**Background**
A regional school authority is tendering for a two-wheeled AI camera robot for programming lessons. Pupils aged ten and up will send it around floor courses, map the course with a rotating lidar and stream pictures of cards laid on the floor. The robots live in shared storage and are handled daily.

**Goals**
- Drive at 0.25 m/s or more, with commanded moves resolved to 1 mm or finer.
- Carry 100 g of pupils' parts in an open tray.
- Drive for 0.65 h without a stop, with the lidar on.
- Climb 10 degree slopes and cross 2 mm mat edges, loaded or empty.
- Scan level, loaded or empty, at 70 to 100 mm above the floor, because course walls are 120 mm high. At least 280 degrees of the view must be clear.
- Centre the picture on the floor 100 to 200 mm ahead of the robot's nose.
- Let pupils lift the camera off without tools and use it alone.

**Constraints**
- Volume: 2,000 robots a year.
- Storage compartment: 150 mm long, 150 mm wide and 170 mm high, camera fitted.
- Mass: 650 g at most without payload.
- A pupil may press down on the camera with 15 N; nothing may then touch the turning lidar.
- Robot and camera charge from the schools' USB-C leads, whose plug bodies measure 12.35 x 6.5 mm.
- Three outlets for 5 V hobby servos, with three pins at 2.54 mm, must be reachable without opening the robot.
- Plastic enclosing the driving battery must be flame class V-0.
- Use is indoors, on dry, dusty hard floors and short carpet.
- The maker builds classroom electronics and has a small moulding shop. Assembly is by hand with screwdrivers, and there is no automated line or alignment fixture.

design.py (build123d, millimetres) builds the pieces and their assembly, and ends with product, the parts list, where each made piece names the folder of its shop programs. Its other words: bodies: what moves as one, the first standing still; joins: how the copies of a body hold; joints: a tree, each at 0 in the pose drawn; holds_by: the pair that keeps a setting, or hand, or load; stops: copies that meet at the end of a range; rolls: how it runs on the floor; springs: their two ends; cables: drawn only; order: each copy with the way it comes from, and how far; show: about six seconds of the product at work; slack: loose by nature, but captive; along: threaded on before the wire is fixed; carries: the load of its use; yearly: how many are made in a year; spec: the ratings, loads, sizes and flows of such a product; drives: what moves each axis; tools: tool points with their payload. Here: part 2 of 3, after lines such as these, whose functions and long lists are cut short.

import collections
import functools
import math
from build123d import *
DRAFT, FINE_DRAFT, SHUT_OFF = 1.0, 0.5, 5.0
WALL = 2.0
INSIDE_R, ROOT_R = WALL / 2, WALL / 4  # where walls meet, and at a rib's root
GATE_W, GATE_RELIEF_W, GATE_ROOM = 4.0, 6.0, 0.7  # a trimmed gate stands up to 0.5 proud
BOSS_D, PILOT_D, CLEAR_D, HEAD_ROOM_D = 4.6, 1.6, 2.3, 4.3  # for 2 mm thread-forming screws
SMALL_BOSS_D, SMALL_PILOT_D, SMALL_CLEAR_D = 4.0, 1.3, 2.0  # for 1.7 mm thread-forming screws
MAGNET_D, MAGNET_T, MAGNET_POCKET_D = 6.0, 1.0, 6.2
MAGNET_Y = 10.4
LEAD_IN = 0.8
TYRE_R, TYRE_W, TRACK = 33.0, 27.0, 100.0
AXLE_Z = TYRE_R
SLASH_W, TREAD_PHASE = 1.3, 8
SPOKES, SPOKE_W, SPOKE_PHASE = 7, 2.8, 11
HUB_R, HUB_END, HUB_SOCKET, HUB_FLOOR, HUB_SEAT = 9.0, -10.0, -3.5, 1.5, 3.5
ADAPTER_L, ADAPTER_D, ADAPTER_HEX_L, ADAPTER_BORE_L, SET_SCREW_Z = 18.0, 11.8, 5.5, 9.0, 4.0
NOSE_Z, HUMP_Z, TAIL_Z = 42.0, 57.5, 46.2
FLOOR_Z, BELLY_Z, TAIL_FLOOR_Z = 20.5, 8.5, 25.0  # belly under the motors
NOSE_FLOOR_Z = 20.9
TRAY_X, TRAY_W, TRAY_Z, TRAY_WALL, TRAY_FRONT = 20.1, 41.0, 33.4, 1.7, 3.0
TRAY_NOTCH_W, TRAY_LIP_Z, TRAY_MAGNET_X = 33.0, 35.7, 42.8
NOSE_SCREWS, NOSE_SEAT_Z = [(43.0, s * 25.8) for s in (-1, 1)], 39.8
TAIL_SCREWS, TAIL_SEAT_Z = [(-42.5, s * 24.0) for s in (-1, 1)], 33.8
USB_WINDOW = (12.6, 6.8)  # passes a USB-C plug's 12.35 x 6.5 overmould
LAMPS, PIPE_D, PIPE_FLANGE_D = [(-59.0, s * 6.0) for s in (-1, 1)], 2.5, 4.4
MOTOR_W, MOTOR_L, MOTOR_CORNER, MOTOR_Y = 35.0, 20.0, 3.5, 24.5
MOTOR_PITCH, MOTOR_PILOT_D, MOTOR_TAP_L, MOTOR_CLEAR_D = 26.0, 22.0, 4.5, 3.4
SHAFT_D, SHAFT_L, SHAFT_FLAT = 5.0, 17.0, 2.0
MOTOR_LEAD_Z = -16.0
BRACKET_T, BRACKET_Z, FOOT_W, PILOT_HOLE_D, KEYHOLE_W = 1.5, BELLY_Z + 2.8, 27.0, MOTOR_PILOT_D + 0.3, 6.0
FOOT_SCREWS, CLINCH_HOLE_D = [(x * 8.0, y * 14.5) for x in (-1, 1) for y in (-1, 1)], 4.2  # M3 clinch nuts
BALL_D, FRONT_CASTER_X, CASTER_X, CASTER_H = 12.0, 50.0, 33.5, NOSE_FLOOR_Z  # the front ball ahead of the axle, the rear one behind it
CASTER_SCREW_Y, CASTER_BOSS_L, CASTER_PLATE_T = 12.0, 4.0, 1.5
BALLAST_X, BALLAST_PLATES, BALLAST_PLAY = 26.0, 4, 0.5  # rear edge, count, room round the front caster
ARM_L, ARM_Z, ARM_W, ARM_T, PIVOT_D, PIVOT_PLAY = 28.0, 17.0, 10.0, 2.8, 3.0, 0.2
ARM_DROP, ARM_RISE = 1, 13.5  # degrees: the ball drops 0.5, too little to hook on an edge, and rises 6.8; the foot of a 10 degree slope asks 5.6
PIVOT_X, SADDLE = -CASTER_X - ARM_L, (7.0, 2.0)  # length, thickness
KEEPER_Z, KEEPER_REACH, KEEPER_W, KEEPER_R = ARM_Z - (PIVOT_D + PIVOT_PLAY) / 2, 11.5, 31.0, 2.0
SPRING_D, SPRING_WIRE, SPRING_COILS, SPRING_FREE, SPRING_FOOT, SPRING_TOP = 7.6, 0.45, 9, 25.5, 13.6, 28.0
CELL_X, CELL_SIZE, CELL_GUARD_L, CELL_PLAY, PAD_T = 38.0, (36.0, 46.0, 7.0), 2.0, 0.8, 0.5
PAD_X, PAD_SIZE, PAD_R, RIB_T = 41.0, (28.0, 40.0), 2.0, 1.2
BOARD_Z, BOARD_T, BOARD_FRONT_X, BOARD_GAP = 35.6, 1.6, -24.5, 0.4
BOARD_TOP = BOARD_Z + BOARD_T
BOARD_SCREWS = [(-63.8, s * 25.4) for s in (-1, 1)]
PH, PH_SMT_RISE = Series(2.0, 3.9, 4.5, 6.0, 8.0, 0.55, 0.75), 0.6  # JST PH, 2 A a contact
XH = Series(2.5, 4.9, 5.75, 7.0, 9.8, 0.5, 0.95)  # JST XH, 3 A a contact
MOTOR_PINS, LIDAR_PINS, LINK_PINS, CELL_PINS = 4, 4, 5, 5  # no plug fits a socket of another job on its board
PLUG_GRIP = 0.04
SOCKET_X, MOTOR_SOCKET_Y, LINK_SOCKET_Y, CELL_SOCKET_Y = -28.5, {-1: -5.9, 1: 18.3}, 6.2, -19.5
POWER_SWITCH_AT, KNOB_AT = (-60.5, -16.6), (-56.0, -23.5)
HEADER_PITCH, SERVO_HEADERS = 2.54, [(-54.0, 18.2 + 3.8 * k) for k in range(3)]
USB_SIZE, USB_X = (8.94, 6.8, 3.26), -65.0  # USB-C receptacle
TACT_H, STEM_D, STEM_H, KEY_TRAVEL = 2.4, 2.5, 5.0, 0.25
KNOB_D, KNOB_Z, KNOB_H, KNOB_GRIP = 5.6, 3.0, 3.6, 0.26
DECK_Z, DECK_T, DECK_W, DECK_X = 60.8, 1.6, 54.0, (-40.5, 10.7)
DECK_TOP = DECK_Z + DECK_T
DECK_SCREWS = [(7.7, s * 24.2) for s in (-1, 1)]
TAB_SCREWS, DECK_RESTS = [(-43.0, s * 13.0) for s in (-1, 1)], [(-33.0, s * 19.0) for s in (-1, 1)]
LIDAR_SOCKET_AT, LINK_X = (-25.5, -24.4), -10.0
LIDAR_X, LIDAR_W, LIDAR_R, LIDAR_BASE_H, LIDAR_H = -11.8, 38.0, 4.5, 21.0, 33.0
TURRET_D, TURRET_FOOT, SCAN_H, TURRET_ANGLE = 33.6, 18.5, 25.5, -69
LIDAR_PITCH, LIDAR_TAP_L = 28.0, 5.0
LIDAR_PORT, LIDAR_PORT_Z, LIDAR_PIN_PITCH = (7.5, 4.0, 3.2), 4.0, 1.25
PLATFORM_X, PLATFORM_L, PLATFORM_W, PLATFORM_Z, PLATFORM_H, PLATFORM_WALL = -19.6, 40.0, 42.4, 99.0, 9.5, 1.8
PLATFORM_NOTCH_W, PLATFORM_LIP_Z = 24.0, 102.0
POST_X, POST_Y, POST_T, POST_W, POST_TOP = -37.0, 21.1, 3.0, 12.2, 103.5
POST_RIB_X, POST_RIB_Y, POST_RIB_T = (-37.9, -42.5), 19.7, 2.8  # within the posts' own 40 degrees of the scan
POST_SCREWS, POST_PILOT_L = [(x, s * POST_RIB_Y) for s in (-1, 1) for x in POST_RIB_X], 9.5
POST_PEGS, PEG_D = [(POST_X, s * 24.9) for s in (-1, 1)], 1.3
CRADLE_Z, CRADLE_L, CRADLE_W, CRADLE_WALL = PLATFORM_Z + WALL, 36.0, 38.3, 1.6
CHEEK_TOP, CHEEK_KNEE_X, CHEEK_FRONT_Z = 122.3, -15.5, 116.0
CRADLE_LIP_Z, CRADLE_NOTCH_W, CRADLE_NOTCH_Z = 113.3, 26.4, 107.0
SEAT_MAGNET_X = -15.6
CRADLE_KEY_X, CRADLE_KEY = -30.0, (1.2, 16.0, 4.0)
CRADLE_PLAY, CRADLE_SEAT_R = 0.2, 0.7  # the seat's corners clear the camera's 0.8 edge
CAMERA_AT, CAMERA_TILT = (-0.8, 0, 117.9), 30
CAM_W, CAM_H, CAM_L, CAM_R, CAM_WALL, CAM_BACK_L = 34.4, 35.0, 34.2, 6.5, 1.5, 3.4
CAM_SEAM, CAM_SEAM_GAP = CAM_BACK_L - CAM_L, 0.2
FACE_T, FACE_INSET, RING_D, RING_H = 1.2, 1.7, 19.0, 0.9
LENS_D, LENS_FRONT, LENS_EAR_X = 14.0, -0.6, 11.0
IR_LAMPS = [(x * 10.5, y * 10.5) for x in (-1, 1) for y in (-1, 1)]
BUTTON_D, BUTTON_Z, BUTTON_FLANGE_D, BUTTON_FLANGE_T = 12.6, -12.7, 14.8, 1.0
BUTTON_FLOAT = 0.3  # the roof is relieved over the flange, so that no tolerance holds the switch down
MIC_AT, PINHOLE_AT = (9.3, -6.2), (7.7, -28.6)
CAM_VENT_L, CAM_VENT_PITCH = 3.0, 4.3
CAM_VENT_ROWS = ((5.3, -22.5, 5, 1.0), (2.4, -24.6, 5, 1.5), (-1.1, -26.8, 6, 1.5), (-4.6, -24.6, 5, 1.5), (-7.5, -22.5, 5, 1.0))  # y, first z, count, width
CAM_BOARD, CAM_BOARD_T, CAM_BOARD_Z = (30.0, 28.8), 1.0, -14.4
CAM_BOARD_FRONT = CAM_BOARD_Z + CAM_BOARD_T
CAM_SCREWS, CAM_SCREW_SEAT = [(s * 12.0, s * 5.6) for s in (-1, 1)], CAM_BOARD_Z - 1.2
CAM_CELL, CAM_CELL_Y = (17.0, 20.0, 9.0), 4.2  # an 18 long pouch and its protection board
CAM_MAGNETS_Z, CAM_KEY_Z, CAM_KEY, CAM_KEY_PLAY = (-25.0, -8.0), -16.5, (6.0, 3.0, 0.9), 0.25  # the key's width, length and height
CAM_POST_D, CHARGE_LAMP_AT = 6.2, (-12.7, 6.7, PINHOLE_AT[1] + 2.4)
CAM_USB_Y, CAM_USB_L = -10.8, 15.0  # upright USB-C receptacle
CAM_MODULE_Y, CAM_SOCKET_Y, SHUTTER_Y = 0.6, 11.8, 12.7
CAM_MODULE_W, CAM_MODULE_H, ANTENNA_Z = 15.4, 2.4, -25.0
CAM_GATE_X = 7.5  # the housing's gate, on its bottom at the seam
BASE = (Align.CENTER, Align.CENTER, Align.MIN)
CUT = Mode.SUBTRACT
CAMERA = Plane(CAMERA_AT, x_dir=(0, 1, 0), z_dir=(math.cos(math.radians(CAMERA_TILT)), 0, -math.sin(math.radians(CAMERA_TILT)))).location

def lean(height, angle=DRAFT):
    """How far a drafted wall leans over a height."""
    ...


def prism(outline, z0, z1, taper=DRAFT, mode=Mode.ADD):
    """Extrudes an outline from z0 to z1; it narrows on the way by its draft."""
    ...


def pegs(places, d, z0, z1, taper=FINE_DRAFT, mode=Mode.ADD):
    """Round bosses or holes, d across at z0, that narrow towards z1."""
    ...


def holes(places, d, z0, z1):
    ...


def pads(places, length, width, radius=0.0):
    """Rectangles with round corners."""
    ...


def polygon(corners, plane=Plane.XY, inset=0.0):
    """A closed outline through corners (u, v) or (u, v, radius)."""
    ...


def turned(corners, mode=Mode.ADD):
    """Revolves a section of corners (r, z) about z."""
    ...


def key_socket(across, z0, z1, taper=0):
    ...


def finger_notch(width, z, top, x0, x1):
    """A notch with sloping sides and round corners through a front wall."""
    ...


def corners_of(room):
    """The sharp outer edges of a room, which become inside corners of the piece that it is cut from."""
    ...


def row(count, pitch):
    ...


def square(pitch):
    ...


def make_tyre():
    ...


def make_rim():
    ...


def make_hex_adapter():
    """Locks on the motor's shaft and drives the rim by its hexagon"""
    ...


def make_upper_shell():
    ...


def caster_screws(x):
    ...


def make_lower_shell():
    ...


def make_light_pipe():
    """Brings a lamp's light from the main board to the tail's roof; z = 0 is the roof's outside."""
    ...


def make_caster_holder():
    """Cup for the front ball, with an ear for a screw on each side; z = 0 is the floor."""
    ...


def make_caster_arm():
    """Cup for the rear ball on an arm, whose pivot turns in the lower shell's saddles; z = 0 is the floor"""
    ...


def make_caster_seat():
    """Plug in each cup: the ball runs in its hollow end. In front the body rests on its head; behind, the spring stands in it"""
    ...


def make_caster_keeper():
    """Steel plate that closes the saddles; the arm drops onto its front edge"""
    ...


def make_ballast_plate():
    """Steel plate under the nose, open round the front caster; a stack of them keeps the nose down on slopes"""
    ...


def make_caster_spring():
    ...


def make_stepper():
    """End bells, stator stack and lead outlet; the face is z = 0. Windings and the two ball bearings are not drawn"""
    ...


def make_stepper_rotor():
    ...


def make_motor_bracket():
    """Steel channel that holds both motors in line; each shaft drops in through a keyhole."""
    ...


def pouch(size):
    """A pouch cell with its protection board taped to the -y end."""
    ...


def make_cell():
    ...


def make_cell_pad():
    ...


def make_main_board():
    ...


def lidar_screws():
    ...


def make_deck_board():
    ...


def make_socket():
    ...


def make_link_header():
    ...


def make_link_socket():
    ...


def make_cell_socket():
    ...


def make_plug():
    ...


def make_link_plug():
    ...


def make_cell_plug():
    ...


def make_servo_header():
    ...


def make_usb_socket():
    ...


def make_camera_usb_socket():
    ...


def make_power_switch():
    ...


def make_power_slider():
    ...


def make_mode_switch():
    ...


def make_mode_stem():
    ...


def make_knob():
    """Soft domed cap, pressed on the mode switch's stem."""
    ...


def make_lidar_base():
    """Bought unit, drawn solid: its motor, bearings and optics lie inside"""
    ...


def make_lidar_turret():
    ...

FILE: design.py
def make_lidar_plug():
    with BuildPart() as plug:
        Box(LIDAR_PORT[0] - 0.1, LIDAR_PORT[1], LIDAR_PORT[2] + PLUG_GRIP)
        with Locations((0, -LIDAR_PORT[1] / 2, 0)):
            Box(LIDAR_PORT[0] - 1.5, 1, LIDAR_PORT[2] - 0.6)
    return plug.part


def seat_magnets():
    return [(SEAT_MAGNET_X, s * MAGNET_Y) for s in (-1, 1)]


def make_bridge():
    top = PLATFORM_Z + PLATFORM_H
    posts = pads([(POST_X, s * POST_Y) for s in (-1, 1)], POST_T + 0.2, POST_W + 0.2, 0.6)
    with BuildPart() as bridge:
        prism(pads([(PLATFORM_X, 0)], PLATFORM_L, PLATFORM_W, 1.8), PLATFORM_Z, top, FINE_DRAFT)
        fillet(bridge.edges().group_by(Axis.Z)[-1], 0.5)
        prism(posts, PLATFORM_Z, DECK_TOP, FINE_DRAFT)
        prism(posts, PLATFORM_Z, POST_TOP, FINE_DRAFT)
        # A deep rib behind each post runs up into the tray's side wall, and its two beads take the screws; a peg locates it on the deck
        near, far = POST_RIB_X
        pegs(POST_SCREWS, BOSS_D, PLATFORM_Z, DECK_TOP)
        prism(pads([((near + far) / 2, s * POST_RIB_Y) for s in (-1, 1)], near - far, POST_RIB_T), PLATFORM_Z, DECK_TOP, FINE_DRAFT)
        with BuildPart():
            prism(pads([((near + far) / 2, s * POST_RIB_Y) for s in (-1, 1)], near - far + 3, POST_RIB_T - 0.4), PLATFORM_Z, top, FINE_DRAFT)
            gusset = [(far - 1.4, PLATFORM_Z), (near, PLATFORM_Z), (near, POST_TOP + 2)]
            extrude(polygon(gusset, Plane.XZ), amount=PLATFORM_W, both=True, mode=Mode.INTERSECT)
        pegs(POST_PEGS, PEG_D, DECK_TOP, DECK_TOP - 1.3, 0)
        pegs(POST_SCREWS, PILOT_D + 0.1, DECK_TOP, DECK_TOP + POST_PILOT_L, mode=CUT)
        # Tray for the cradle, with a lead-in, a notch and two magnet pockets.
        inner = lean(PLATFORM_H - WALL, FINE_DRAFT) - PLATFORM_WALL
        with BuildPart(mode=CUT) as tray:
            prism(pads([(PLATFORM_X, 0)], PLATFORM_L + 2 * inner, PLATFORM_W + 2 * inner, INSIDE_R + CRADLE_PLAY), top, CRADLE_Z, FINE_DRAFT)
            fillet(tray.edges().group_by(Axis.Z)[0], INSIDE_R)
        chamfer(bridge.faces().sort_by(Axis.Z)[-1].inner_wires()[0].edges(), LEAD_IN)
        # A groove down the rear wall clears the cradle's gate
        prism(pads([(PLATFORM_X - CRADLE_L / 2, 0)], 2 * GATE_ROOM, GATE_RELIEF_W, ROOT_R), CRADLE_Z + LEAD_IN / 2, top, -FINE_DRAFT, CUT)
        # The key clears the cradle's hollow rear, and holds a reversed cradle off its seat
        prism(pads([(CRADLE_KEY_X, 0)], *CRADLE_KEY[:2]), CRADLE_Z, CRADLE_Z + CRADLE_KEY[2])
        fillet(bridge.edges(Select.LAST).group_by(Axis.Z)[0], ROOT_R)
        front = PLATFORM_X + PLATFORM_L / 2
        finger_notch(PLATFORM_NOTCH_W, PLATFORM_LIP_Z, top, front - 3, front + 1)
        holes(seat_magnets(), MAGNET_POCKET_D, CRADLE_Z - MAGNET_T, CRADLE_Z + 1)
    return bridge.part


def camera_half_height(z, inset=0.0):
    return CAM_H / 2 - inset - lean(z - CAM_SEAM, FINE_DRAFT)


def camera_seat(sunk=0.0):
    """All that lies above the V in which the camera's bottom and front rest."""
    far = -2 * CAM_L
    v = [(sunk, -camera_half_height(0) - sunk), (far, -CAM_H / 2 - lean(far - CAM_SEAM, FINE_DRAFT) - sunk), (far, CAM_H), (sunk, CAM_H)]
    with BuildPart() as seat:
        extrude(polygon(v, Plane.ZY), amount=CRADLE_W, both=True)
    return seat.part.moved(CAMERA)


def under_camera(z, below=0.0):
    """On the camera's bottom wall, with z into the camera and y to its back; 'below' is the distance from its outside."""
    return CAMERA * Location((0, -camera_half_height(z) - below, z)) * Rot(-90 - FINE_DRAFT, 0, 0)


def make_cradle():
    rear, front = PLATFORM_X - CRADLE_L / 2, PLATFORM_X + CRADLE_L / 2
    between = CRADLE_W - 2 * CRADLE_WALL
    with BuildPart() as seat:
        prism(pads([(PLATFORM_X, 0)], CRADLE_L + 10, between + 0.2), CHEEK_TOP + 1, CRADLE_Z, FINE_DRAFT)
        add(camera_seat(), mode=Mode.INTERSECT)
        # The front wall stays as two lips.
        with BuildPart():
            prism(pads([(PLATFORM_X, 0)], CRADLE_L + 10, between + 0.2), CHEEK_TOP + 1, CRADLE_Z, FINE_DRAFT)
            prism(pads([(front, 0)], 16, CRADLE_W), CRADLE_LIP_Z, CHEEK_TOP + 1, 0, Mode.INTERSECT)
        fillet([e for e in corners_of(seat.part) if e.center().Z < CHEEK_TOP and rear < e.center().X < front - 1], CRADLE_SEAT_R)
    with BuildPart() as hollow:
        # Cored from below, behind and ahead of the V, with two bosses for the magnets
        prism(pads([(PLATFORM_X, 0)], CRADLE_L - 2 * CRADLE_WALL, between), CRADLE_Z - WALL, CHEEK_TOP, FINE_DRAFT)
        add(camera_seat(WALL), mode=CUT)
        prism(pads([(front, 0)], 16, CRADLE_NOTCH_W + 2 * CRADLE_WALL), CHEEK_TOP, CRADLE_NOTCH_Z - CRADLE_WALL, FINE_DRAFT, CUT)
        v = under_camera(0).position.X
        fillet([e for e in corners_of(hollow.part) if e.center().Z > CRADLE_Z and e.center().X < v], CRADLE_WALL / 2)
        fillet([e for e in corners_of(hollow.part) if e.center().Z > CRADLE_Z and e.center().X > v], CRADLE_WALL / 4)
        with BuildPart(mode=CUT):
            pegs(seat_magnets(), MAGNET_D + 2.8, CHEEK_TOP, CRADLE_Z)
            pegs(seat_magnets(), MAGNET_D - 1.6, CRADLE_Z, CHEEK_TOP, mode=CUT)
    with BuildPart() as cradle:
        prism(pads([(PLATFORM_X, 0)], CRADLE_L, CRADLE_W, 1.0), CRADLE_Z, CHEEK_TOP + 1, FINE_DRAFT)
        chamfer(cradle.edges().group_by(Axis.Z)[0], LEAD_IN)
        cheek = [(rear, CRADLE_Z), (rear + 0.3, CHEEK_TOP, 2.5), (CHEEK_KNEE_X, CHEEK_TOP, 4), (front + 0.1, CHEEK_FRONT_Z, 1.2), (front + 0.1, CRADLE_Z)]
        extrude(polygon(cheek, Plane.XZ), amount=CRADLE_W, both=True, mode=Mode.INTERSECT)
        add(seat.part, mode=CUT)
        add(hollow.part, mode=CUT)
        # The front wall is lowered between the lips, under the lens.
        finger_notch(CRADLE_NOTCH_W, CRADLE_NOTCH_Z, CRADLE_LIP_Z, front - 8, front + 1)
        holes(seat_magnets(), MAGNET_POCKET_D, CRADLE_Z, CRADLE_Z + MAGNET_T)
        with BuildPart(mode=CUT):
            pegs([(under_camera(z, MAGNET_T / 2).position.X, 0) for z in CAM_MAGNETS_Z], MAGNET_POCKET_D, CRADLE_Z, CHEEK_TOP, 0)
            add(camera_seat(MAGNET_T), mode=Mode.INTERSECT)
        # A shallow pocket at the seat's rear edge clears the camera housing's gate
        with BuildPart(mode=CUT):
            prism(pads([(under_camera(CAM_SEAM).position.X, CAM_GATE_X)], GATE_W, GATE_RELIEF_W, ROOT_R), CHEEK_TOP, CRADLE_Z, FINE_DRAFT)
            add(camera_seat(GATE_ROOM), mode=Mode.INTERSECT)
        # A key with an upright front enters the camera's bottom: the camera can't slide back, nor seat any other way up
        width, length, height = CAM_KEY
        with BuildPart(mode=Mode.PRIVATE) as key:
            tooth = [(-length / 2, -0.5), (-length / 2, 0), (lean(height, CAMERA_TILT + DRAFT) - length / 2, height), (length / 2 - 0.3, height), (length / 2, 0), (length / 2, -0.5)]
            extrude(polygon(tooth, Plane.YZ), amount=width / 2, both=True)
        add(key.part.moved(under_camera(CAM_KEY_Z)))
    return cradle.part


# ---------------------------------------------------------------- camera

def camera_outline(inset=0.0):
    return pads([(0, 0)], CAM_W - 2 * inset, CAM_H - 2 * inset, CAM_R - inset)


def camera_side_openings(s):
    """Vent slots in the left (1) or right (-1) wall."""
    with BuildSketch(Plane.YZ.offset(s * (CAM_W - CAM_WALL) / 2)) as openings:
        for y, first, count, width in CAM_VENT_ROWS:
            with Locations(*[(y, first + k * CAM_VENT_PITCH) for k in range(count)]):
                SlotOverall(CAM_VENT_L, width, rotation=90)
        if s < 0:
            with Locations(PINHOLE_AT):
                Circle(0.6)
    return openings.sketch


def camera_roof_openings():
    """For the button and the microphone."""
    with BuildSketch(Plane.XZ.offset((CAM_WALL - CAM_H) / 2)) as openings:
        with Locations((0, BUTTON_Z)):
            Circle(BUTTON_D / 2 + 0.3)
        with Locations(MIC_AT):
            Circle(0.75)
    return openings.sketch


def charging_well(grown=0.0):
    """In the back, for the charging plug"""
    return pads([(0, CAM_USB_Y)], USB_WINDOW[0] + 2 * grown, USB_WINDOW[1] + 2 * grown, 2.0 + grown)


def camera_floor_pockets():
    """For two magnets and the cradle's key"""
    width, length, height = CAM_KEY
    with BuildPart() as pockets:
        with Locations(*[Location((0, MAGNET_T - camera_half_height(z), z), (90, 0, 0)) for z in CAM_MAGNETS_Z]):
            Cylinder(MAGNET_POCKET_D / 2, CAM_WALL, align=BASE)
        with Locations(Location((0, height + 0.1 - camera_half_height(CAM_KEY_Z), CAM_KEY_Z), (90, 0, 0))):
            Box(width + 4 * CAM_KEY_PLAY, length + 2 * CAM_KEY_PLAY, CAM_WALL, align=BASE)
    return pockets.part


def make_camera_housing():
    bulkhead = -FACE_T - CAM_WALL
    with BuildPart() as housing:
        prism(camera_outline(), CAM_SEAM, 0, FINE_DRAFT)
        fillet(housing.edges().group_by(Axis.Z)[-1], 0.8)
        with BuildPart(mode=CUT):
            prism(camera_outline(CAM_WALL), CAM_SEAM, bulkhead, FINE_DRAFT)
            prism(pads([(0, CAM_H / 2 - CAM_WALL - 1)], CAM_W - 2 * CAM_R, 2 * (1 + BUTTON_FLOAT), 0.6), CAM_SEAM, bulkhead, FINE_DRAFT)
            # A land along the floor backs the pockets
            prism(pads([(0, (CAM_WALL - CAM_H) / 2)], MAGNET_D + 4, CAM_WALL + 1.6), bulkhead, CAM_SEAM + 1.6, FINE_DRAFT, CUT)
        add(camera_floor_pockets(), mode=CUT)
        pegs(CAM_SCREWS, SMALL_BOSS_D - 0.2, bulkhead, CAM_BOARD_FRONT)  # bosses for the board
        prism(camera_outline(FACE_INSET - 0.15), -FACE_T, 1, 0, CUT)
        # A notch in the rim, down in the cradle's V, clears the face's gate
        prism(pads([(0, -CAM_H / 2)], GATE_RELIEF_W, 4 * FACE_INSET), 1, -FACE_T, mode=CUT)
        holes([(0, 0)], LENS_D + 0.6, bulkhead, 0)
        holes(IR_LAMPS, 3.3, bulkhead, 0)
        holes(CAM_SCREWS, SMALL_PILOT_D, CAM_BOARD_FRONT, CAM_BOARD_FRONT + 6)
        for s in (-1, 1):
            extrude(camera_side_openings(s), amount=1.2, both=True, mode=CUT)
        extrude(camera_roof_openings(), amount=1.2, both=True, mode=CUT)
    return housing.part


def make_camera_back():
    floor, mouth = CAM_WALL - CAM_L, CAM_BOARD_Z - CAM_USB_L
    with BuildPart() as back:
        prism(camera_outline(), CAM_SEAM - CAM_SEAM_GAP, -CAM_L, DRAFT)
        fillet(back.edges().group_by(Axis.Z)[0], 1.2)
        # Spigot, and two hollow posts whose chamfered tips clamp the board
        prism(camera_outline(CAM_WALL + 0.15), CAM_SEAM - CAM_SEAM_GAP, CAM_SEAM + 1.2, 2)
        prism(camera_outline(CAM_WALL + 1.2), CAM_SEAM + 1.2, floor, 0, CUT)
        with PolarLocations(0, 2):
            pegs(CAM_SCREWS[1:], CAM_POST_D, floor, CAM_BOARD_Z)
        chamfer(back.edges().group_by(Axis.Z)[-1], LEAD_IN)
        pegs(CAM_SCREWS, 3.9, -CAM_L, CAM_SCREW_SEAT, mode=CUT)
        holes(CAM_SCREWS, SMALL_CLEAR_D, CAM_SCREW_SEAT, CAM_BOARD_Z)
        # A fence between the cell and the charge lamp, which shines out of the pinhole
        prism(pads([(-CAM_CELL[0] / 2 - 1.1, PINHOLE_AT[0])], 1.2, 9), floor, PINHOLE_AT[1] + 3.5)
        prism(charging_well(1.1), floor, mouth + 1.2)
        prism(charging_well(0.1), -CAM_L, mouth, mode=CUT)
        prism(pads([(0, CAM_USB_Y)], USB_SIZE[0] + 0.4, USB_SIZE[2] + 0.4, 1.5), mouth, mouth + 1.2, 0, CUT)
    return back.part


def make_camera_face():
    """Glossy front plate with the ring round the lens."""
    r = LENS_D / 2 + 0.2
    with BuildPart() as face:
        prism(camera_outline(FACE_INSET), -FACE_T, 0, 0)
        turned([(r, 0), (RING_D / 2, 0), (RING_D / 2 - 0.4, RING_H), (r + 0.9, RING_H)])
        holes([(0, 0)], 2 * r, -FACE_T, 0)
        holes(IR_LAMPS, 3.2, -FACE_T, 0)
    return face.part


def make_camera_button():
    """Rests on its switch, captive by its flange, whose top is z = 0."""
    r = BUTTON_D / 2
    with BuildPart() as button:
        turned([(0, -BUTTON_FLANGE_T), (BUTTON_FLANGE_D / 2, -BUTTON_FLANGE_T), (BUTTON_FLANGE_D / 2, 0), (r, 0), (r, CAM_WALL + 0.1, 0.4), (0, CAM_WALL + 0.1)])
    return button.part


def lens_screws():
    return [(s * LENS_EAR_X, 0) for s in (-1, 1)]


def make_camera_board():
    with BuildPart() as board:
        prism(pads([(0, 0)], *CAM_BOARD, 4), 0, CAM_BOARD_T, 0)
        holes(CAM_SCREWS + lens_screws(), SMALL_CLEAR_D, 0, CAM_BOARD_T)
        holes([(x + u, y) for x, y in IR_LAMPS for u in row(2, HEADER_PITCH)], 0.9, 0, CAM_BOARD_T)
        holes([(CHARGE_LAMP_AT[0], CHARGE_LAMP_AT[1] + u) for u in row(2, HEADER_PITCH)], 0.9, 0, CAM_BOARD_T)
    return board.part


def make_lens_module():
    """Image sensor in its M12 holder, with the lens; z = 0 is the board's front."""
    length, r = LENS_FRONT - CAM_BOARD_FRONT, LENS_D / 2
    with BuildPart() as lens:
        Box(LENS_D, LENS_D, 4.5, align=BASE)
        prism(pads([(0, 0)], 2 * LENS_EAR_X + 3.8, 3.8, 1.8), 0, 4.5, 0)
        turned([(0, 4.5), (r - 0.3, 4.5), (r - 0.3, 8.5), (6, 8.5), (6, 9.5), (r, 9.5), (r, length), (5.6, length), (5.4, length - 0.5), (4.6, length - 0.5), (3.4, length - 1.6), (0, length - 1.6)])
        with Locations((0, 0, length - 5.6)):
            Sphere(5.2)
        holes(lens_screws(), SMALL_PILOT_D, 0, 4.5)
    return lens.part


def leaded_lamp(reach):
    """3 mm lamp on legs that reach through the board; z = 0 is the top of its flange."""
    with BuildPart() as lamp:
        turned([(0, -1), (1.9, -1), (1.9, 0), (1.5, 0), (1.5, 3.4, 1.4), (0, 3.4)])
        pegs([(u, 0) for u in row(2, HEADER_PITCH)], 0.6, -1, -reach - 0.8, 0)
    return lamp.part


def make_ir_lamp():
    return leaded_lamp(-FACE_T - CAM_WALL - CAM_BOARD_Z)


def make_charge_lamp():
    return leaded_lamp(CAM_BOARD_FRONT - CHARGE_LAMP_AT[2])


def make_camera_processor():
    with BuildPart() as module:
        Box(CAM_MODULE_W, CAM_MODULE_W, 0.8, align=BASE)
        Box(CAM_MODULE_W - 1.4, CAM_MODULE_W - 1.4, CAM_MODULE_H, align=BASE)
    return module.part


def make_shutter_switch():
    with BuildPart() as switch:
        Box(3.5, 2.9, 1.4, align=BASE)
        with Locations((0, 1.45, 0.7)):
            Box(1.8, 2 * (0.6 + KEY_TRAVEL), 0.9, mode=CUT)
    return switch.part


def make_shutter_stem():
    reach = camera_half_height(BUTTON_Z, CAM_WALL) - BUTTON_FLANGE_T - SHUTTER_Y
    with BuildPart() as stem:
        with Locations((0, 0.85, 0.7)):
            Box(1.7, reach - 0.85, 0.8, align=(Align.CENTER, Align.MIN, Align.CENTER))
    return stem.part


def make_camera_socket():
    """JST SH top-entry socket, three pins at 1 mm."""
    with BuildPart() as socket:
        Box(5, 2.9, 4.25, align=BASE)
        prism(pads([(0, 0)], 4, 1.9), 1.2, 4.25, 0, CUT)
    return socket.part


def make_camera_plug():
    with BuildPart() as plug:
        prism(pads([(0, 0)], 3.9, 1.9 + PLUG_GRIP), 1.2, 4.25, 0)
        prism(pads([(0, 0)], 5, 2.8), 4.25, 6.2, 0)
    return plug.part


def make_camera_cell():
    return pouch(CAM_CELL)


def make_antenna():
    with BuildPart() as antenna:
        Box(18, 8, 0.3, align=BASE)
    return antenna.part


# ---------------------------------------------------------------- standard parts

def tapping_screw(d, length):
    r, head = d / 2, 0.83 * d
    with BuildPart() as screw:
        turned([(0, -length), (0.1 * d, -length), (r, 0.8 * d - length), (r, 0), (0.95 * d, 0), (0.95 * d, 0.48 * d), (0.64 * d, head), (0, head)])
        for size in ((d, 0.25 * d), (0.25 * d, d)):
            prism(pads([(0, 0)], *size), 0.4 * d, head, 0, CUT)
    return screw.part


def button_screw(d, length, key):
    r = d / 2
    with BuildPart() as screw:
        turned([(0, -length), (0.39 * d, -length), (r, 0.12 * d - length), (r, 0), (0.95 * d, 0), (0.95 * d, 0.08 * d), (0.86 * d, 0.22 * d), (0.39 * d, 0.55 * d), (0, 0.55 * d)])
        key_socket(key, 0.2 * d, 0.55 * d)
    return screw.part


def make_wheel_screw():
    return button_screw(4, 8, 2.5)


def make_motor_screw():
    return button_screw(3, 5, 2)


def make_foot_screw():
    with BuildPart() as screw:
        turned([(0, -6), (1.2, -6), (1.5, -5.7), (1.5, -1.86), (3.36, 0), (0, 0)])
        key_socket(2, -1.2, 0)
    return screw.part


def make_clinch_nut():
    with BuildPart() as nut:
        turned([(1.5, -0.9), (CLINCH_HOLE_D / 2, -0.9), (CLINCH_HOLE_D / 2, 0), (3.15, 0), (3.15, 1.5), (1.5, 1.5)])
    return nut.part


def make_set_screw():
    with BuildPart() as screw:
        turned([(0, -4), (1.15, -4), (1.5, -3.64), (1.5, 0), (0, 0)])
        key_socket(1.5, -1.5, 0)
    return screw.part


def make_lidar_screw():
    with BuildPart() as screw:
        turned([(0, -5), (0.75, -5), (1, -4.76), (1, 0), (2, 0), (2, 0.72), (1.2, 1.6), (0, 1.6)])
        for size in ((2, 0.5), (0.5, 2)):
            prism(pads([(0, 0)], *size), 0.7, 1.6, 0, CUT)
    return screw.part


def make_nose_screw():
    return tapping_screw(2, 14)


def make_tail_screw():
    return tapping_screw(2, 8)


def make_post_screw():
    return tapping_screw(2, 10)


def make_ballast_screw():
    return tapping_screw(2, 10)


def make_deck_screw():
    return tapping_screw(2, 8)


def make_caster_screw():
    return tapping_screw(2, 6)


def make_small_screw():
    return tapping_screw(1.7, 6)


def make_lens_screw():
    return tapping_screw(1.7, 6)


def make_magnet():
    with BuildPart() as magnet:
        Cylinder(MAGNET_D / 2, MAGNET_T, align=BASE)
        chamfer(magnet.edges().filter_by(GeomType.CIRCLE), 0.15)
    return magnet.part


def make_ball():
    with BuildPart() as ball:
        Sphere(BALL_D / 2)
    return ball.part


# ---------------------------------------------------------------- places

UP = Rot(180, 0, 0)  # a screw that is driven upward
SIDES = (-1, 1)  # right, left


def axle(s, y):
    """On the axle, y from the middle, with z outward."""
    return Location((0, s * y, AXLE_Z), (-s * 90, 0, 0))


def wheel(s):
    return axle(s, TRACK / 2) * Rot(0, 0, SPOKE_PHASE)


def adapter(s):
    return wheel(s) * Pos(0, 0, HUB_FLOOR - ADAPTER_L)


def on_board(x, y, turn=0):
    return Location((x, y, BOARD_TOP), (0, 0, turn))


def in_camera(x, y, z, behind=False):
    return CAMERA * Location((x, y, z), (0, 180 * behind, 0))


def under_camera_roof(z):
    return in_camera(0, camera_half_height(z, CAM_WALL), z) * Rot(FINE_DRAFT - 90, 0, 0)


LIDAR = Location((LIDAR_X, 0, DECK_TOP))
SOCKET_PLACES = [*[on_board(SOCKET_X, MOTOR_SOCKET_Y[s], 90) for s in SIDES], Location((*LIDAR_SOCKET_AT, DECK_TOP))]
LINK_HEADER_PLACE = on_board(SOCKET_X, LINK_SOCKET_Y, 90)
CELL_SOCKET_PLACE = on_board(SOCKET_X, CELL_SOCKET_Y, 90)
LINK_PLACE = Location((LINK_X, 0, DECK_Z - PH_SMT_RISE), (180, 0, 90))
CAMERA_SOCKET_PLACE = in_camera(0, CAM_SOCKET_Y, CAM_BOARD_Z, True)
CELL_Z = NOSE_FLOOR_Z + WALL + PAD_T

if __name__ == "__main__":
    tyre, rim, hex_adapter, stepper, rotor, clinch_nut = make_tyre(), make_rim(), make_hex_adapter(), make_stepper(), make_stepper_rotor(), make_clinch_nut()
    seat, ball, magnet, pipe = make_caster_seat(), make_ball(), make_magnet(), make_light_pipe()
    socket, plug, header, lamp = make_socket(), make_plug(), make_servo_header(), make_ir_lamp()
    small_screw, motor_screw, foot_screw, caster_screw, lidar_screw = make_small_screw(), make_motor_screw(), make_foot_screw(), make_caster_screw(), make_lidar_screw()
    assembly = Compound(children=[
        Location() * make_lower_shell(),  # Lower shell-1
        Location() * make_upper_shell(),  # Upper shell-1
        *[Pos(x, y, NOSE_SEAT_Z) * make_nose_screw() for x, y in NOSE_SCREWS],  # Nose screw
        *[Pos(x, y, TAIL_SEAT_Z) * UP * make_tail_screw() for x, y in TAIL_SCREWS],  # Tail screw
        *[Pos(x, y, TAIL_Z) * pipe for x, y in LAMPS],  # Light pipe
        *[Pos(TRAY_MAGNET_X, s * MAGNET_Y, TRAY_Z - MAGNET_T) * magnet for s in SIDES],  # Magnet
        Pos(FRONT_CASTER_X, 0, 0) * make_caster_holder(),  # Caster holder-1
        Pos(-CASTER_X, 0, 0) * make_caster_arm(),  # Caster arm-1
        Pos(-CASTER_X, 0, SPRING_FOOT) * make_caster_spring(),  # Caster spring-1
        Pos(PIVOT_X, 0, KEEPER_Z) * make_caster_keeper(),  # Caster keeper-1
        *[Pos(x, 0, 0) * seat for x in (FRONT_CASTER_X, -CASTER_X)],  # Caster seat
        *[Pos(x, 0, BALL_D / 2) * ball for x in (FRONT_CASTER_X, -CASTER_X)],  # Caster ball
        *[Pos(x, y, CASTER_H - CASTER_BOSS_L - CASTER_PLATE_T) * UP * caster_screw for x, y in caster_screws(FRONT_CASTER_X)],  # Caster screw
        *[Pos(x, y, KEEPER_Z - BRACKET_T) * UP * caster_screw for x, y in caster_screws(PIVOT_X)],  # Caster screw
        *[Pos(0, 0, NOSE_FLOOR_Z - k * BRACKET_T) * make_ballast_plate() for k in range(BALLAST_PLATES)],  # Ballast plate
        *[Pos(x, y, NOSE_FLOOR_Z - BALLAST_PLATES * BRACKET_T) * UP * make_ballast_screw() for x, y in NOSE_SCREWS],  # Ballast screw
        Location() * make_motor_bracket(),  # Motor bracket-1
        *[Pos(x, y, BRACKET_Z + BRACKET_T) * clinch_nut for x, y in FOOT_SCREWS],  # Clinch nut
        *[axle(s, MOTOR_Y) * stepper for s in SIDES],  # Stepper
        *[axle(s, MOTOR_Y) * Rot(0, 0, SPOKE_PHASE) * rotor for s in SIDES],  # Stepper rotor
        *[axle(s, MOTOR_Y + BRACKET_T) * Pos(x, y) * motor_screw for s in SIDES for x, y in square(MOTOR_PITCH)],  # Motor screw
        *[Pos(x, y, BELLY_Z) * UP * foot_screw for x, y in FOOT_SCREWS],  # Foot screw
        *[adapter(s) * hex_adapter for s in SIDES],  # Hex adapter
        *[adapter(s) * Location((0, SHAFT_FLAT + 4, SET_SCREW_Z), (-90, 0, 0)) * make_set_screw() for s in SIDES],  # Set screw
        *[wheel(s) * rim for s in SIDES],  # Rim
        *[Location((0, s * TRACK / 2, AXLE_Z), (90, 0, TREAD_PHASE)) * tyre for s in SIDES],  # Tyre
        *[wheel(s) * Pos(0, 0, HUB_SEAT) * make_wheel_screw() for s in SIDES],  # Wheel screw
        Pos(PAD_X, 0, CELL_Z - PAD_T) * make_cell_pad(),  # Cell pad-1
        Pos(CELL_X, 0, CELL_Z) * make_cell(),  # Cell-1
        Pos(0, 0, BOARD_Z) * make_main_board(),  # Main board-1
        *[on_board(x, y) * small_screw for x, y in BOARD_SCREWS],  # Small screw
        *[place * socket for place in SOCKET_PLACES],  # Socket
        *[place * plug for place in SOCKET_PLACES],  # Plug
        LINK_HEADER_PLACE * make_link_header(),  # Link header-1
        *[place * make_link_plug() for place in (LINK_HEADER_PLACE, LINK_PLACE)],  # Link plug
        CELL_SOCKET_PLACE * make_cell_socket(),  # Cell socket-1
        CELL_SOCKET_PLACE * make_cell_plug(),  # Cell plug-1
        *[on_board(x, y) * header for x, y in SERVO_HEADERS],  # Servo header
        on_board(USB_X, 0, -90) * make_usb_socket(),  # USB socket-1
        on_board(*POWER_SWITCH_AT) * make_power_switch(),  # Power switch-1
        on_board(*POWER_SWITCH_AT) * make_power_slider(),  # Power slider-1
        on_board(*KNOB_AT) * make_mode_switch(),  # Mode switch-1
        on_board(*KNOB_AT) * make_mode_stem(),  # Mode stem-1
        on_board(*KNOB_AT) * Pos(0, 0, KNOB_Z) * make_knob(),  # Knob-1
        Pos(0, 0, DECK_Z) * make_deck_board(),  # Deck board-1
        *[Pos(x, y, DECK_TOP) * small_screw for x, y in DECK_SCREWS],  # Small screw
        *[Pos(x, y, DECK_TOP) * make_deck_screw() for x, y in TAB_SCREWS],  # Deck screw
        LINK_PLACE * make_link_socket(),  # Link socket-1
        LIDAR * make_lidar_base(),  # Lidar base-1
        LIDAR * Rot(0, 0, TURRET_ANGLE) * make_lidar_turret(),  # Lidar turret-1
        LIDAR * Pos(0, (LIDAR_PORT[1] - LIDAR_W) / 2, LIDAR_PORT_Z) * make_lidar_plug(),  # Lidar plug-1
        *[Pos(x, y, DECK_Z) * UP * lidar_screw for x, y in lidar_screws()],  # Lidar screw
        Location() * make_bridge(),  # Bridge-1
        *[Pos(x, y, DECK_Z) * UP * make_post_screw() for x, y in POST_SCREWS],  # Post screw
        *[Pos(x, y, CRADLE_Z - MAGNET_T) * magnet for x, y in seat_magnets()],  # Magnet
        Location() * make_cradle(),  # Cradle-1
        *[Pos(x, y, CRADLE_Z) * magnet for x, y in seat_magnets()],  # Magnet
        *[under_camera(z, below) * magnet for below in (MAGNET_T, 0) for z in CAM_MAGNETS_Z],  # Magnet
        CAMERA * make_camera_housing(),  # Camera housing-1
        CAMERA * make_camera_face(),  # Camera face-1
        CAMERA * make_camera_back(),  # Camera back-1

        under_camera_roof(BUTTON_Z) * make_camera_button(),  # Camera button-1
        in_camera(0, 0, CAM_BOARD_Z) * make_camera_board(),  # Camera board-1
        in_camera(0, 0, CAM_BOARD_FRONT) * make_lens_module(),  # Lens module-1
        *[in_camera(x, y, CAM_BOARD_Z, True) * make_lens_screw() for x, y in lens_screws()],  # Lens screw
        *[in_camera(x, y, -FACE_T - CAM_WALL) * lamp for x, y in IR_LAMPS],  # IR lamp
        in_camera(*CHARGE_LAMP_AT, True) * Rot(0, 0, 90) * make_charge_lamp(),  # Charge lamp-1
        in_camera(0, SHUTTER_Y, CAM_BOARD_FRONT) * make_shutter_switch(),  # Shutter switch-1
        in_camera(0, SHUTTER_Y, CAM_BOARD_FRONT) * make_shutter_stem(),  # Shutter stem-1
        in_camera(0, CAM_MODULE_Y, CAM_BOARD_Z, True) * make_camera_processor(),  # Camera processor-1
        in_camera(0, CAM_USB_Y, CAM_BOARD_Z, True) * make_camera_usb_socket(),  # Camera USB socket-1
        CAMERA_SOCKET_PLACE * make_camera_socket(),  # Camera socket-1
        CAMERA_SOCKET_PLACE * make_camera_plug(),  # Camera plug-1
        in_camera(0, CAM_CELL_Y, CAM_WALL - CAM_L) * make_camera_cell(),  # Camera cell-1
        under_camera_roof(ANTENNA_Z) * Pos(0, 0, BUTTON_FLOAT) * UP * make_antenna(),  # Antenna-1
        *[in_camera(x, y, CAM_SCREW_SEAT, True) * small_screw for x, y in CAM_SCREWS],  # Small screw
    ])



def wire(d, *points, finish="black rubber"):
    return {"d": d, "finish": finish, "through": [["frame", list(at), list(way)] for at, way in points]}


def into_plug(y, top, rise_x, series=PH):
    """Up in front of the main board, over, and down into a plug."""
    return [((rise_x, y, top - 4), (0, 0, 1)), (((rise_x + SOCKET_X) / 2, y, top), (-1, 0, 0)), ((SOCKET_X, y, BOARD_TOP + series.mated), (0, 0, -1))]


def motor_lead(s):
    outlet, rise, y = -MOTOR_W / 2 - 1, BOARD_FRONT_X + 2.8, s * (MOTOR_Y + MOTOR_LEAD_Z)
    return [wire(0.9, ((outlet, y + 0.6 * u, AXLE_Z), (-1, 0, 0)), ((rise, y + 0.6 * u + 1, AXLE_Z + 3.4), (0, 0.5, 1)),
                 *into_plug(MOTOR_SOCKET_Y[s] + u, 50, rise), finish=f"{colour} plastic") for u, colour in zip(row(MOTOR_PINS, PH.pitch), ("black", "green", "red", "blue"))]


def deck_link():
    """100 long, so that the deck is plugged 60 above the closed body; the slack is fed through the roof into the slot between the motors."""
    loop = (((LINK_X + 6, 46), (1, 0)), ((7, 46), (1, 0)), ((12.5, 40.5), (0, -1)), ((7, 35), (-1, 0)), ((-14, 35), (-1, 0)), ((-20, 40), (0, 1)))
    return [wire(0.9, ((LINK_X, u, DECK_Z - PH_SMT_RISE - PH.mated), (0, 0, -1)), *[((x, u / 2, z), (dx, 0, dz)) for (x, z), (dx, dz) in loop],
                 *into_plug(LINK_SOCKET_Y + u, 53, -20)) for u in row(LINK_PINS, PH.pitch)]


def cell_lead():
    """Two wires of 0.33 mm2 for each pole, and the thermistor's."""
    rise, z = BOARD_FRONT_X + 4, CELL_Z + CELL_SIZE[2] / 2
    return [wire(1.3, ((CELL_X - CELL_SIZE[0] / 2, 0.55 * u, z), (-1, 0, 0)), ((-15, 0.55 * u, z - 1 + 0.55 * u), (-1, 0, 0)), ((rise, -8, z - 1 + 0.55 * u), (0, -1, 0)),
                 ((rise, CELL_SOCKET_Y + 4.5 + u, z - 1 + 0.55 * u), (0, -1, 0)), ((rise, CELL_SOCKET_Y + u, z + 7), (0, 0, 1)),
                 *into_plug(CELL_SOCKET_Y + u, 52, rise, XH), finish=f"{colour} plastic") for u, colour in zip(row(CELL_PINS, XH.pitch), ("red", "red", "white", "black", "black"))]


def lidar_lead():
    (x, y), z = LIDAR_SOCKET_AT, DECK_TOP + LIDAR_PORT_Z
    return [wire(0.9, ((LIDAR_X + k * LIDAR_PIN_PITCH, -LIDAR_W / 2 - 0.5, z), (0, -1, 0)), ((LIDAR_X - 1.5 + k * 1.2, y + 1, z + 4 + 0.3 * k), (-0.5, 0, 1)),
                 ((x + 4.5 - 0.5 * k, y + 0.5, z + 11.3 + k), (-1, 0, 0)), ((x - k * PH.pitch, y, DECK_TOP + PH.mated), (0, 0, -1))) for k in row(LIDAR_PINS, 1)]


def camera_wire(d, *points, finish="black rubber"):
    return wire(d, *[((CAMERA * Pos(at)).position, (CAMERA * Pos(way)).position - CAMERA.position) for at, way in points], finish=finish)


def camera_leads():
    """The cell's lead is 55 long, so that it is plugged with the board outside the housing and the back lying beside it; it folds between cell and processor."""
    cell_z, plug_z = CAM_WALL - CAM_L + CAM_CELL[2], CAM_BOARD_Z - 6.2
    fold = (((2, -4.5), (-1, 0)), ((-5, -4.5), (-1, 0)), ((-7.2, -2.3), (0, 1)), ((-5, 0), (1, 0)), ((2, 0), (1, 0)), ((4.2, 2.2), (0, 1)), ((2, 4.4), (-1, 0)))
    cell = [camera_wire(0.6, ((6 + 0.7 * u, -3, cell_z), (0, 0, 1)), *[((x, y, plug_z + 0.7 * u), (dx, dy, 0)) for (x, y), (dx, dy) in fold],
                        ((u - 0.5, 7, plug_z - 1), (0, 1, -0.4)), ((u, CAM_SOCKET_Y - 2, plug_z - 2), (0, 1, 0)), ((u, CAM_SOCKET_Y, plug_z), (0, 0, 1)),
                        finish=f"{colour} plastic") for u, colour in zip(row(3, 1), ("black", "white", "red"))]
    aerial = camera_wire(0.8, ((5.5, 5, CAM_BOARD_Z - CAM_MODULE_H), (0, 0, -1)), ((5.5, 8.5, -21), (0, 1, -0.2)), ((5.5, camera_half_height(ANTENNA_Z, CAM_WALL) + BUTTON_FLOAT - 0.3, ANTENNA_Z + 2), (0, 1, -0.3)))
    return [*cell, aerial]


# ---------------------------------------------------------------- product

def copies(name, *numbers):
    return [f"{name}-{n}" for n in numbers]


def made(folder, material, finish):
    return {"folder": folder, "material": material, "finish": finish}


def bought(name, finish, material, grams, **more):
    return {"bought": name, "finish": finish, "material": material, "grams": grams, **more}


def tapped(d, pitch, places, z0, z1):
    return [{"male": False, "d": d, "pitch": pitch, "from": [x, y, z0], "to": [x, y, z1]} for x, y in places]


def put(names, way=(0, 0, 1), travel=40, **more):
    return {"put": [names] if isinstance(names, str) else names, "from": list(way), "travel": travel, **more}


def group(name, *steps):
    return {"group": name, "steps": list(steps)}


def first(*names):
    return {"put": list(names)}


def outward(place):
    """The z axis of a place."""
    return list((place * Pos(0, 0, 1)).position - place.position)


BLACK, CREAM, DOWN = "#19191c plastic", "#ece4cf plastic", (0, 0, -1)
AHEAD, ROOF = outward(CAMERA), outward(CAMERA * Rot(-90, 0, 0))
BEHIND, UNDER = [-v for v in AHEAD], [-v for v in ROOF]
STEPPER = "NEMA 14 hybrid stepper motor 35 x 20, 1.8 deg, 3.6 V 0.6 A, 0.07 N m, on two ball bearings"
SCANNER = "360 deg time-of-flight lidar 38 x 38 x 33, 5 V 0.35 A, with brushless motor"
SLIDE_SWITCH, MODE_SWITCH, SHUTTER = "slide switch SPDT 10 x 2.5, 0.5 A", "tact switch 4.5 x 4.5 x 5", "side tact switch EVQP7A"
WHEELS = (("right", -1, 1), ("left", 1, 2))

product = {
    "name": "Two-wheeled lidar robot with AI camera",
    "yearly": 2000,
    "pieces": {
        "Lower shell": made("lower_shell", "PC-ABS V0", BLACK),
        "Upper shell": made("upper_shell", "PC-ABS V0", BLACK),
        "Light pipe": made("light_pipe", "PC", "clear"),
        "Caster holder": made("caster_holder", "acetal (POM)", BLACK),
        "Caster seat": made("caster_seat", "acetal (POM)", BLACK),
        "Caster arm": made("caster_arm", "acetal (POM)", BLACK),
        "Caster keeper": made("caster_keeper", "galvanised steel DX51D", "zinc steel"),
        "Ballast plate": made("ballast_plate", "galvanised steel DX51D", "zinc steel"),
        "Caster spring": made("caster_spring", "stainless steel 304", "steel"),
        "Motor bracket": made("motor_bracket", "galvanised steel DX51D", "zinc steel"),
        "Hex adapter": made("hex_adapter", "brass C360", "brass"),
        "Rim": made("rim", "ABS", "#c4100f paint"),
        "Tyre": made("tyre", "rubber NR", "black rubber"),
        "Cell pad": made("cell_pad", "foam", "dark grey foam"),
        "Main board": made("main_board", "FR4", BLACK),
        "Knob": made("knob", "TPE", "black rubber"),
        "Deck board": made("deck_board", "FR4", BLACK),
        "Bridge": made("bridge", "PC-ABS", BLACK),
        "Cradle": made("cradle", "PC-ABS", BLACK),
        "Camera housing": made("camera_housing", "ABS", "#26262b plastic"),
        "Camera back": made("camera_back", "ABS", "#26262b plastic"),
        "Camera face": made("camera_face", "ABS", "#0b0b0d plastic"),
        "Camera button": made("camera_button", "ABS", "#26262b plastic"),
        "Camera board": made("camera_board", "FR4", "green plastic"),
        "Stepper": bought(STEPPER, "aluminium", "mild steel S235", 66, threads=tapped(3, 0.5, square(MOTOR_PITCH), 0, -MOTOR_TAP_L)),
        "Stepper rotor": bought(STEPPER, "steel", "mild steel S235", 19),
        "Lidar base": bought(SCANNER, "#131316 plastic", "PC", 30, threads=tapped(2, 0.4, square(LIDAR_PITCH), 0, LIDAR_TAP_L)),
        "Lidar turret": bought(SCANNER, "#2a0709 plastic", "PC", 15),
        "Cell": bought("lithium polymer cell 703644, 3.7 V 1300 mAh 5 C, 46 long with 6 A protection and thermistor", "aluminium", "aluminium 5052-H32", 27),
        "Camera cell": bought("lithium polymer cell 901718, 3.7 V 220 mAh, 20 long with protection and thermistor", "aluminium", "aluminium 5052-H32", 5),
        "Lens module": bought("camera module OV2640 with M12 lens, 3.3 V 0.15 W", "#0b0b0d plastic", "PC", 4),
        "Camera processor": bought("ESP32-S3-MINI-1U radio module, 3.3 V", "steel", "FR4", 1.4),
        "Antenna": bought("flexible 2.4 GHz antenna 18 x 8, self-adhesive", BLACK, "PET", 0.2),
        "IR lamp": bought("infrared LED 3 mm, 850 nm, 1.4 V 0.02 W, on long legs", "#3a0d10 plastic", "PC", 0.15),
        "Charge lamp": bought("red LED 3 mm, 2 V 0.01 W, on long legs", "#c4100f plastic", "PC", 0.15),
        "Socket": bought("JST PH socket B4B-PH-K, 2 A", CREAM, "PA6", 0.3),
        "Plug": bought("JST PH plug PHR-4", CREAM, "PA6", 0.3),
        "Link header": bought("JST PH socket B5B-PH-K, 2 A", CREAM, "PA6", 0.35),
        "Link socket": bought("JST PH socket B5B-PH-SM4, 2 A", CREAM, "PA6", 0.45),
        "Link plug": bought("JST PH plug PHR-5", CREAM, "PA6", 0.35),
        "Cell socket": bought("JST XH socket B5B-XH-A, 6 A on two contacts a pole", CREAM, "PA6", 0.6),
        "Cell plug": bought("JST XH plug XHP-5", CREAM, "PA6", 0.6),
        "Lidar plug": bought("plug, 4 pins at 1.25", CREAM, "PA6", 0.15),
        "Camera socket": bought("JST SH socket BM03B-SRSS, 1 A", CREAM, "PA6", 0.1),
        "Camera plug": bought("JST SH plug SHR-03V", CREAM, "PA6", 0.1),
        "Servo header": bought("pin header 1 x 3 at 2.54", BLACK, "PA6", 0.2),
        "USB socket": bought("USB-C receptacle USB4125, 5 V", "steel", "stainless steel 304", 0.6),
        "Camera USB socket": bought("USB-C receptacle, upright, 15 high, 5 V", "steel", "stainless steel 304", 1.0),
        "Power switch": bought(SLIDE_SWITCH, "steel", "PA6", 0.4),
        "Power slider": bought(SLIDE_SWITCH, "light grey plastic", "PA6", 0.05),
        "Mode switch": bought(MODE_SWITCH, "steel", "PA6", 0.15),
        "Mode stem": bought(MODE_SWITCH, BLACK, "PA6", 0.03),
        "Shutter switch": bought(SHUTTER, "steel", "PA6", 0.05),
        "Shutter stem": bought(SHUTTER, BLACK, "PA6", 0.01),
        "Caster ball": {"bought": "BALL 12"},
        "Magnet": {"bought": "MAGNET 6x1"},
        "Clinch nut": {"bought": "CLINCH M3"},
        # Wheel, motor, foot and set screws carry a nylon locking patch and are drawn without it
        "Wheel screw": {"bought": "ISO7380 M4x8", "finish": "zinc steel"},
        "Motor screw": {"bought": "ISO7380 M3x5"},
        "Foot screw": {"bought": "ISO10642 M3x6"},
        "Set screw": {"bought": "ISO4026 M3x4"},
        "Lidar screw": {"bought": "ISO7045 M2x5"},
        "Nose screw": {"bought": "TAPPING 2x14", "finish": "blackened steel"},
        "Tail screw": {"bought": "TAPPING 2x8"},
        "Post screw": {"bought": "TAPPING 2x10"},
        "Deck screw": {"bought": "TAPPING 2x8", "finish": "blackened steel"},
        "Caster screw": {"bought": "TAPPING 2x6"},
        "Ballast screw": {"bought": "TAPPING 2x10"},
        "Small screw": {"bought": "TAPPING 1.7x6", "finish": "brass"},
        "Lens screw": {"bought": "TAPPING 1.7x6", "finish": "brass"},
    },
    "bodies": {
        "frame": ["Lower shell-1"],
        **{f"{side} wheel": [f"{name}-{n}" for name in ("Stepper rotor", "Hex adapter", "Set screw", "Rim", "Tyre", "Wheel screw")] for side, _, n in WHEELS},
        "turret": ["Lidar turret-1"],
        "front ball": ["Caster ball-1"],
        "rear arm": ["Caster arm-1", "Caster seat-2", "Caster spring-1"],
        "rear ball": ["Caster ball-2"],
        "slider": ["Power slider-1"],
        "knob": ["Mode stem-1", "Knob-1"],
        "button": ["Camera button-1", "Shutter stem-1"],
    },
    "joins": [
        *[[f"Tyre-{n}", f"Rim-{n}", "glue"] for n in (1, 2)],
        *[[name, "Motor bracket-1", "press"] for name in copies("Clinch nut", 1, 2, 3, 4)],
        *[[name, "Upper shell-1", "glue"] for name in copies("Magnet", 1, 2) + copies("Light pipe", 1, 2)],
        *[[name, "Bridge-1", "glue"] for name in copies("Magnet", 3, 4)],
        *[[name, "Cradle-1", "glue"] for name in copies("Magnet", 5, 6, 7, 8)],
        *[[name, "Camera housing-1", "glue"] for name in ("Magnet-9", "Magnet-10", "Camera face-1", "Antenna-1")],
        ["Magnet-5", "Magnet-3", "magnet"], ["Magnet-6", "Magnet-4", "magnet"], ["Magnet-9", "Magnet-7", "magnet"], ["Magnet-10", "Magnet-8", "magnet"],
        # The cells stick by peelable adhesive tape
        ["Cell pad-1", "Lower shell-1", "glue"], ["Cell-1", "Cell pad-1", "glue"], ["Camera cell-1", "Camera back-1", "glue"],
        *[[name, "Main board-1", "solder"] for name in (*copies("Socket", 1, 2), *copies("Servo header", 1, 2, 3), "Link header-1", "Cell socket-1", "USB socket-1", "Power switch-1", "Mode switch-1")],
        *[[name, "Deck board-1", "solder"] for name in ("Socket-3", "Link socket-1")],
        *[[name, "Camera board-1", "solder"] for name in (*copies("IR lamp", 1, 2, 3, 4), "Charge lamp-1", "Shutter switch-1", "Camera processor-1", "Camera USB socket-1", "Camera socket-1")],
        # Plugs hold by their contacts and friction locks, and pull out by hand
        *[[f"Plug-{n}", f"Socket-{n}", "press"] for n in (1, 2, 3)],
        ["Link plug-1", "Link header-1", "press"], ["Link plug-2", "Link socket-1", "press"], ["Cell plug-1", "Cell socket-1", "press"],
        ["Lidar plug-1", "Lidar base-1", "press"], ["Camera plug-1", "Camera socket-1", "press"],
        ["Knob-1", "Mode stem-1", "press"], ["Caster seat-2", "Caster arm-1", "press"],
    ],
    "joints": [
        *[{"name": f"{side} wheel", "type": "hinge", "on": "frame", "moves": f"{side} wheel", "at": [0, s * MOTOR_Y, AXLE_Z], "axis": [0, 1, 0]} for side, s, _ in WHEELS],
        {"name": "lidar", "type": "hinge", "on": "frame", "moves": "turret", "at": [LIDAR_X, 0, DECK_TOP + TURRET_FOOT], "axis": [0, 0, 1]},
        {"name": "caster arm", "type": "hinge", "on": "frame", "moves": "rear arm", "at": [PIVOT_X, 0, ARM_Z], "axis": [0, -1, 0], "range": [-ARM_DROP, ARM_RISE]},
        *[{"name": f"{end} caster", "type": "ball", "on": on, "moves": f"{end} ball", "at": [x, 0, BALL_D / 2], "axis": [0, 1, 0], "slack": True}
          for end, on, x in (("front", "frame", FRONT_CASTER_X), ("rear", "rear arm", -CASTER_X))],
        # The slider's detent and the two keys' return domes lie inside the bought switches and are not drawn
        {"name": "power", "type": "slide", "on": "frame", "moves": "slider", "at": [*POWER_SWITCH_AT, BOARD_TOP + 3], "axis": [1, 0, 0], "range": [0, 2], "holds_by": ["Power switch-1", "Power slider-1"]},
        {"name": "mode", "type": "slide", "on": "frame", "moves": "knob", "at": [*KNOB_AT, BOARD_TOP + 2], "axis": list(DOWN), "range": [0, KEY_TRAVEL], "holds_by": ["Mode switch-1", "Mode stem-1"]},
        {"name": "shutter", "type": "slide", "on": "frame", "moves": "button", "at": list(under_camera_roof(BUTTON_Z).position), "axis": UNDER, "range": [0, KEY_TRAVEL],
         "holds_by": ["Shutter switch-1", "Shutter stem-1"]},
    ],
    "stops": [{"joint": "caster arm", "at": -ARM_DROP, "between": ["Caster arm-1", "Caster keeper-1"]},
              {"joint": "caster arm", "at": ARM_RISE, "between": ["Caster arm-1", "Lower shell-1"]}],
    "springs": [{"copy": "Caster spring-1", "from": ["rear arm", [-CASTER_X, 0, SPRING_FOOT]], "to": ["frame", [-CASTER_X, 0, SPRING_TOP]]}],
    # Direct drive in half steps of 0.52 mm at the tread; 90 rpm gives 0.31 m/s. Chopped at 0.42 A, the 0.6 A motor holds 0.048 N m
    "drives": [
        *[{"joint": f"{side} wheel", "by": [f"Stepper-{n}", f"Stepper rotor-{n}"], "rated": 0.038, "peak": 0.048, "speed": 540} for side, _, n in WHEELS],
        {"joint": "lidar", "by": ["Lidar base-1", "Lidar turret-1"], "rated": 0.002, "peak": 0.004, "speed": 3600},
    ],
    "tools": [{"on": "Upper shell-1", "at": [TRAY_MAGNET_X, 0, TRAY_Z], "payload_kg": 0.1}],
    "rolls": {"along": [1, 0, 0], "wheels": [[f"{side} wheel", f"Tyre-{n}"] for side, _, n in WHEELS]},
    "carries": [{"on": ["Upper shell-1"], "newtons": 1}],
    # Rails: the cell (3.7 V; 6 A by its protection and by its plug) feeds a 5 A fuse and a transistor that the power switch turns on; off, it cuts both drivers.
    #   Driving takes 1.85 A from it. Both motors on two phases and the lidar take 2.45 A at 3.3 V, where the controller shuts the step-up down; stalled servos bring that to 4.1 A.
    #   5 V from a synchronous step-up (92 %, good for 2.8 A), 1.15 A on average and 1.4 A at most: right and left stepper (a DRV8847 each, 0.42 A a phase, four-wire leads),
    #   and lidar (0.35 A and its serial line, by the deck link, the deck board and the lidar lead). The lidar and the three servo headers each have a switch that limits at 1 A.
    #   3.3 V, 0.15 A: radio controller, inertial sensor, sounder and green lamp; the controller blinks the red lamp on a low cell.
    #   USB-C, 5 V 0.5 A: the charger, which lights the red lamp itself. It also holds the transistor off, so the cell charges with no load, whichever way the switch stands.
    #   The camera has its own protected cell (3.7 V, 0.25 A), charger with lamp, and 3.3 V rail for processor, image sensor, microphone and infrared lamps.
    #   A TVS array guards the data lines of its USB-C socket.
    #   Its button switches that rail on; held for 5 s it cuts the rail, even with the processor hung, and the cell then gives under 0.01 mA.
    "cables": [*motor_lead(-1), *motor_lead(1), *deck_link(), *cell_lead(), *lidar_lead(), *camera_leads()],
    "order": [
        first("Lower shell-1"),
        *[group(f"caster {n}", first(cup), put(f"Caster ball-{n}"), put(f"Caster seat-{n}")) for n, cup in ((1, "Caster holder-1"), (2, "Caster arm-1"))],
        put("@caster 1", DOWN), put("Caster spring-1", DOWN), put("@caster 2", DOWN), put("Caster keeper-1", DOWN),
        put(copies("Caster screw", 1, 2, 3, 4), DOWN),
        *[put(name, DOWN) for name in copies("Ballast plate", 1, 2, 3, 4)], put(copies("Ballast screw", 1, 2), DOWN),
        group("drive", first("Motor bracket-1"), put(copies("Clinch nut", 1, 2, 3, 4)), *[step for _, s, n in WHEELS for step in (
            {"put": [f"Stepper-{n}", f"Stepper rotor-{n}"], "path": [[0, -s * 3, 0], [0, 0, 40]]}, put(copies("Motor screw", *range(4 * n - 3, 4 * n + 1)), (0, s, 0)))]),
        put("@drive"),
        put(copies("Foot screw", 1, 2, 3, 4), DOWN),
        put("Cell pad-1"), put("Cell-1"),
        group("electronics", first("Main board-1"), put([*copies("Socket", 1, 2), *copies("Servo header", 1, 2, 3), "Link header-1", "Cell socket-1", "USB socket-1"]),
              put(["Power switch-1", "Power slider-1"]), put(["Mode switch-1", "Mode stem-1"]), put("Knob-1")),
        put("@electronics"), put(copies("Small screw", 1, 2)), put([*copies("Plug", 1, 2), "Link plug-1", "Cell plug-1"]),
        # The link's free end is passed up through the roof before the shells close, and is plugged into the deck in plain view.
        group("top", first("Upper shell-1"), put(copies("Magnet", 1, 2)), put(copies("Light pipe", 1, 2), DOWN)),
        put("@top"), put(copies("Nose screw", 1, 2)), put(copies("Tail screw", 1, 2), DOWN),
        group("bridge", first("Bridge-1"), put(copies("Magnet", 3, 4))),
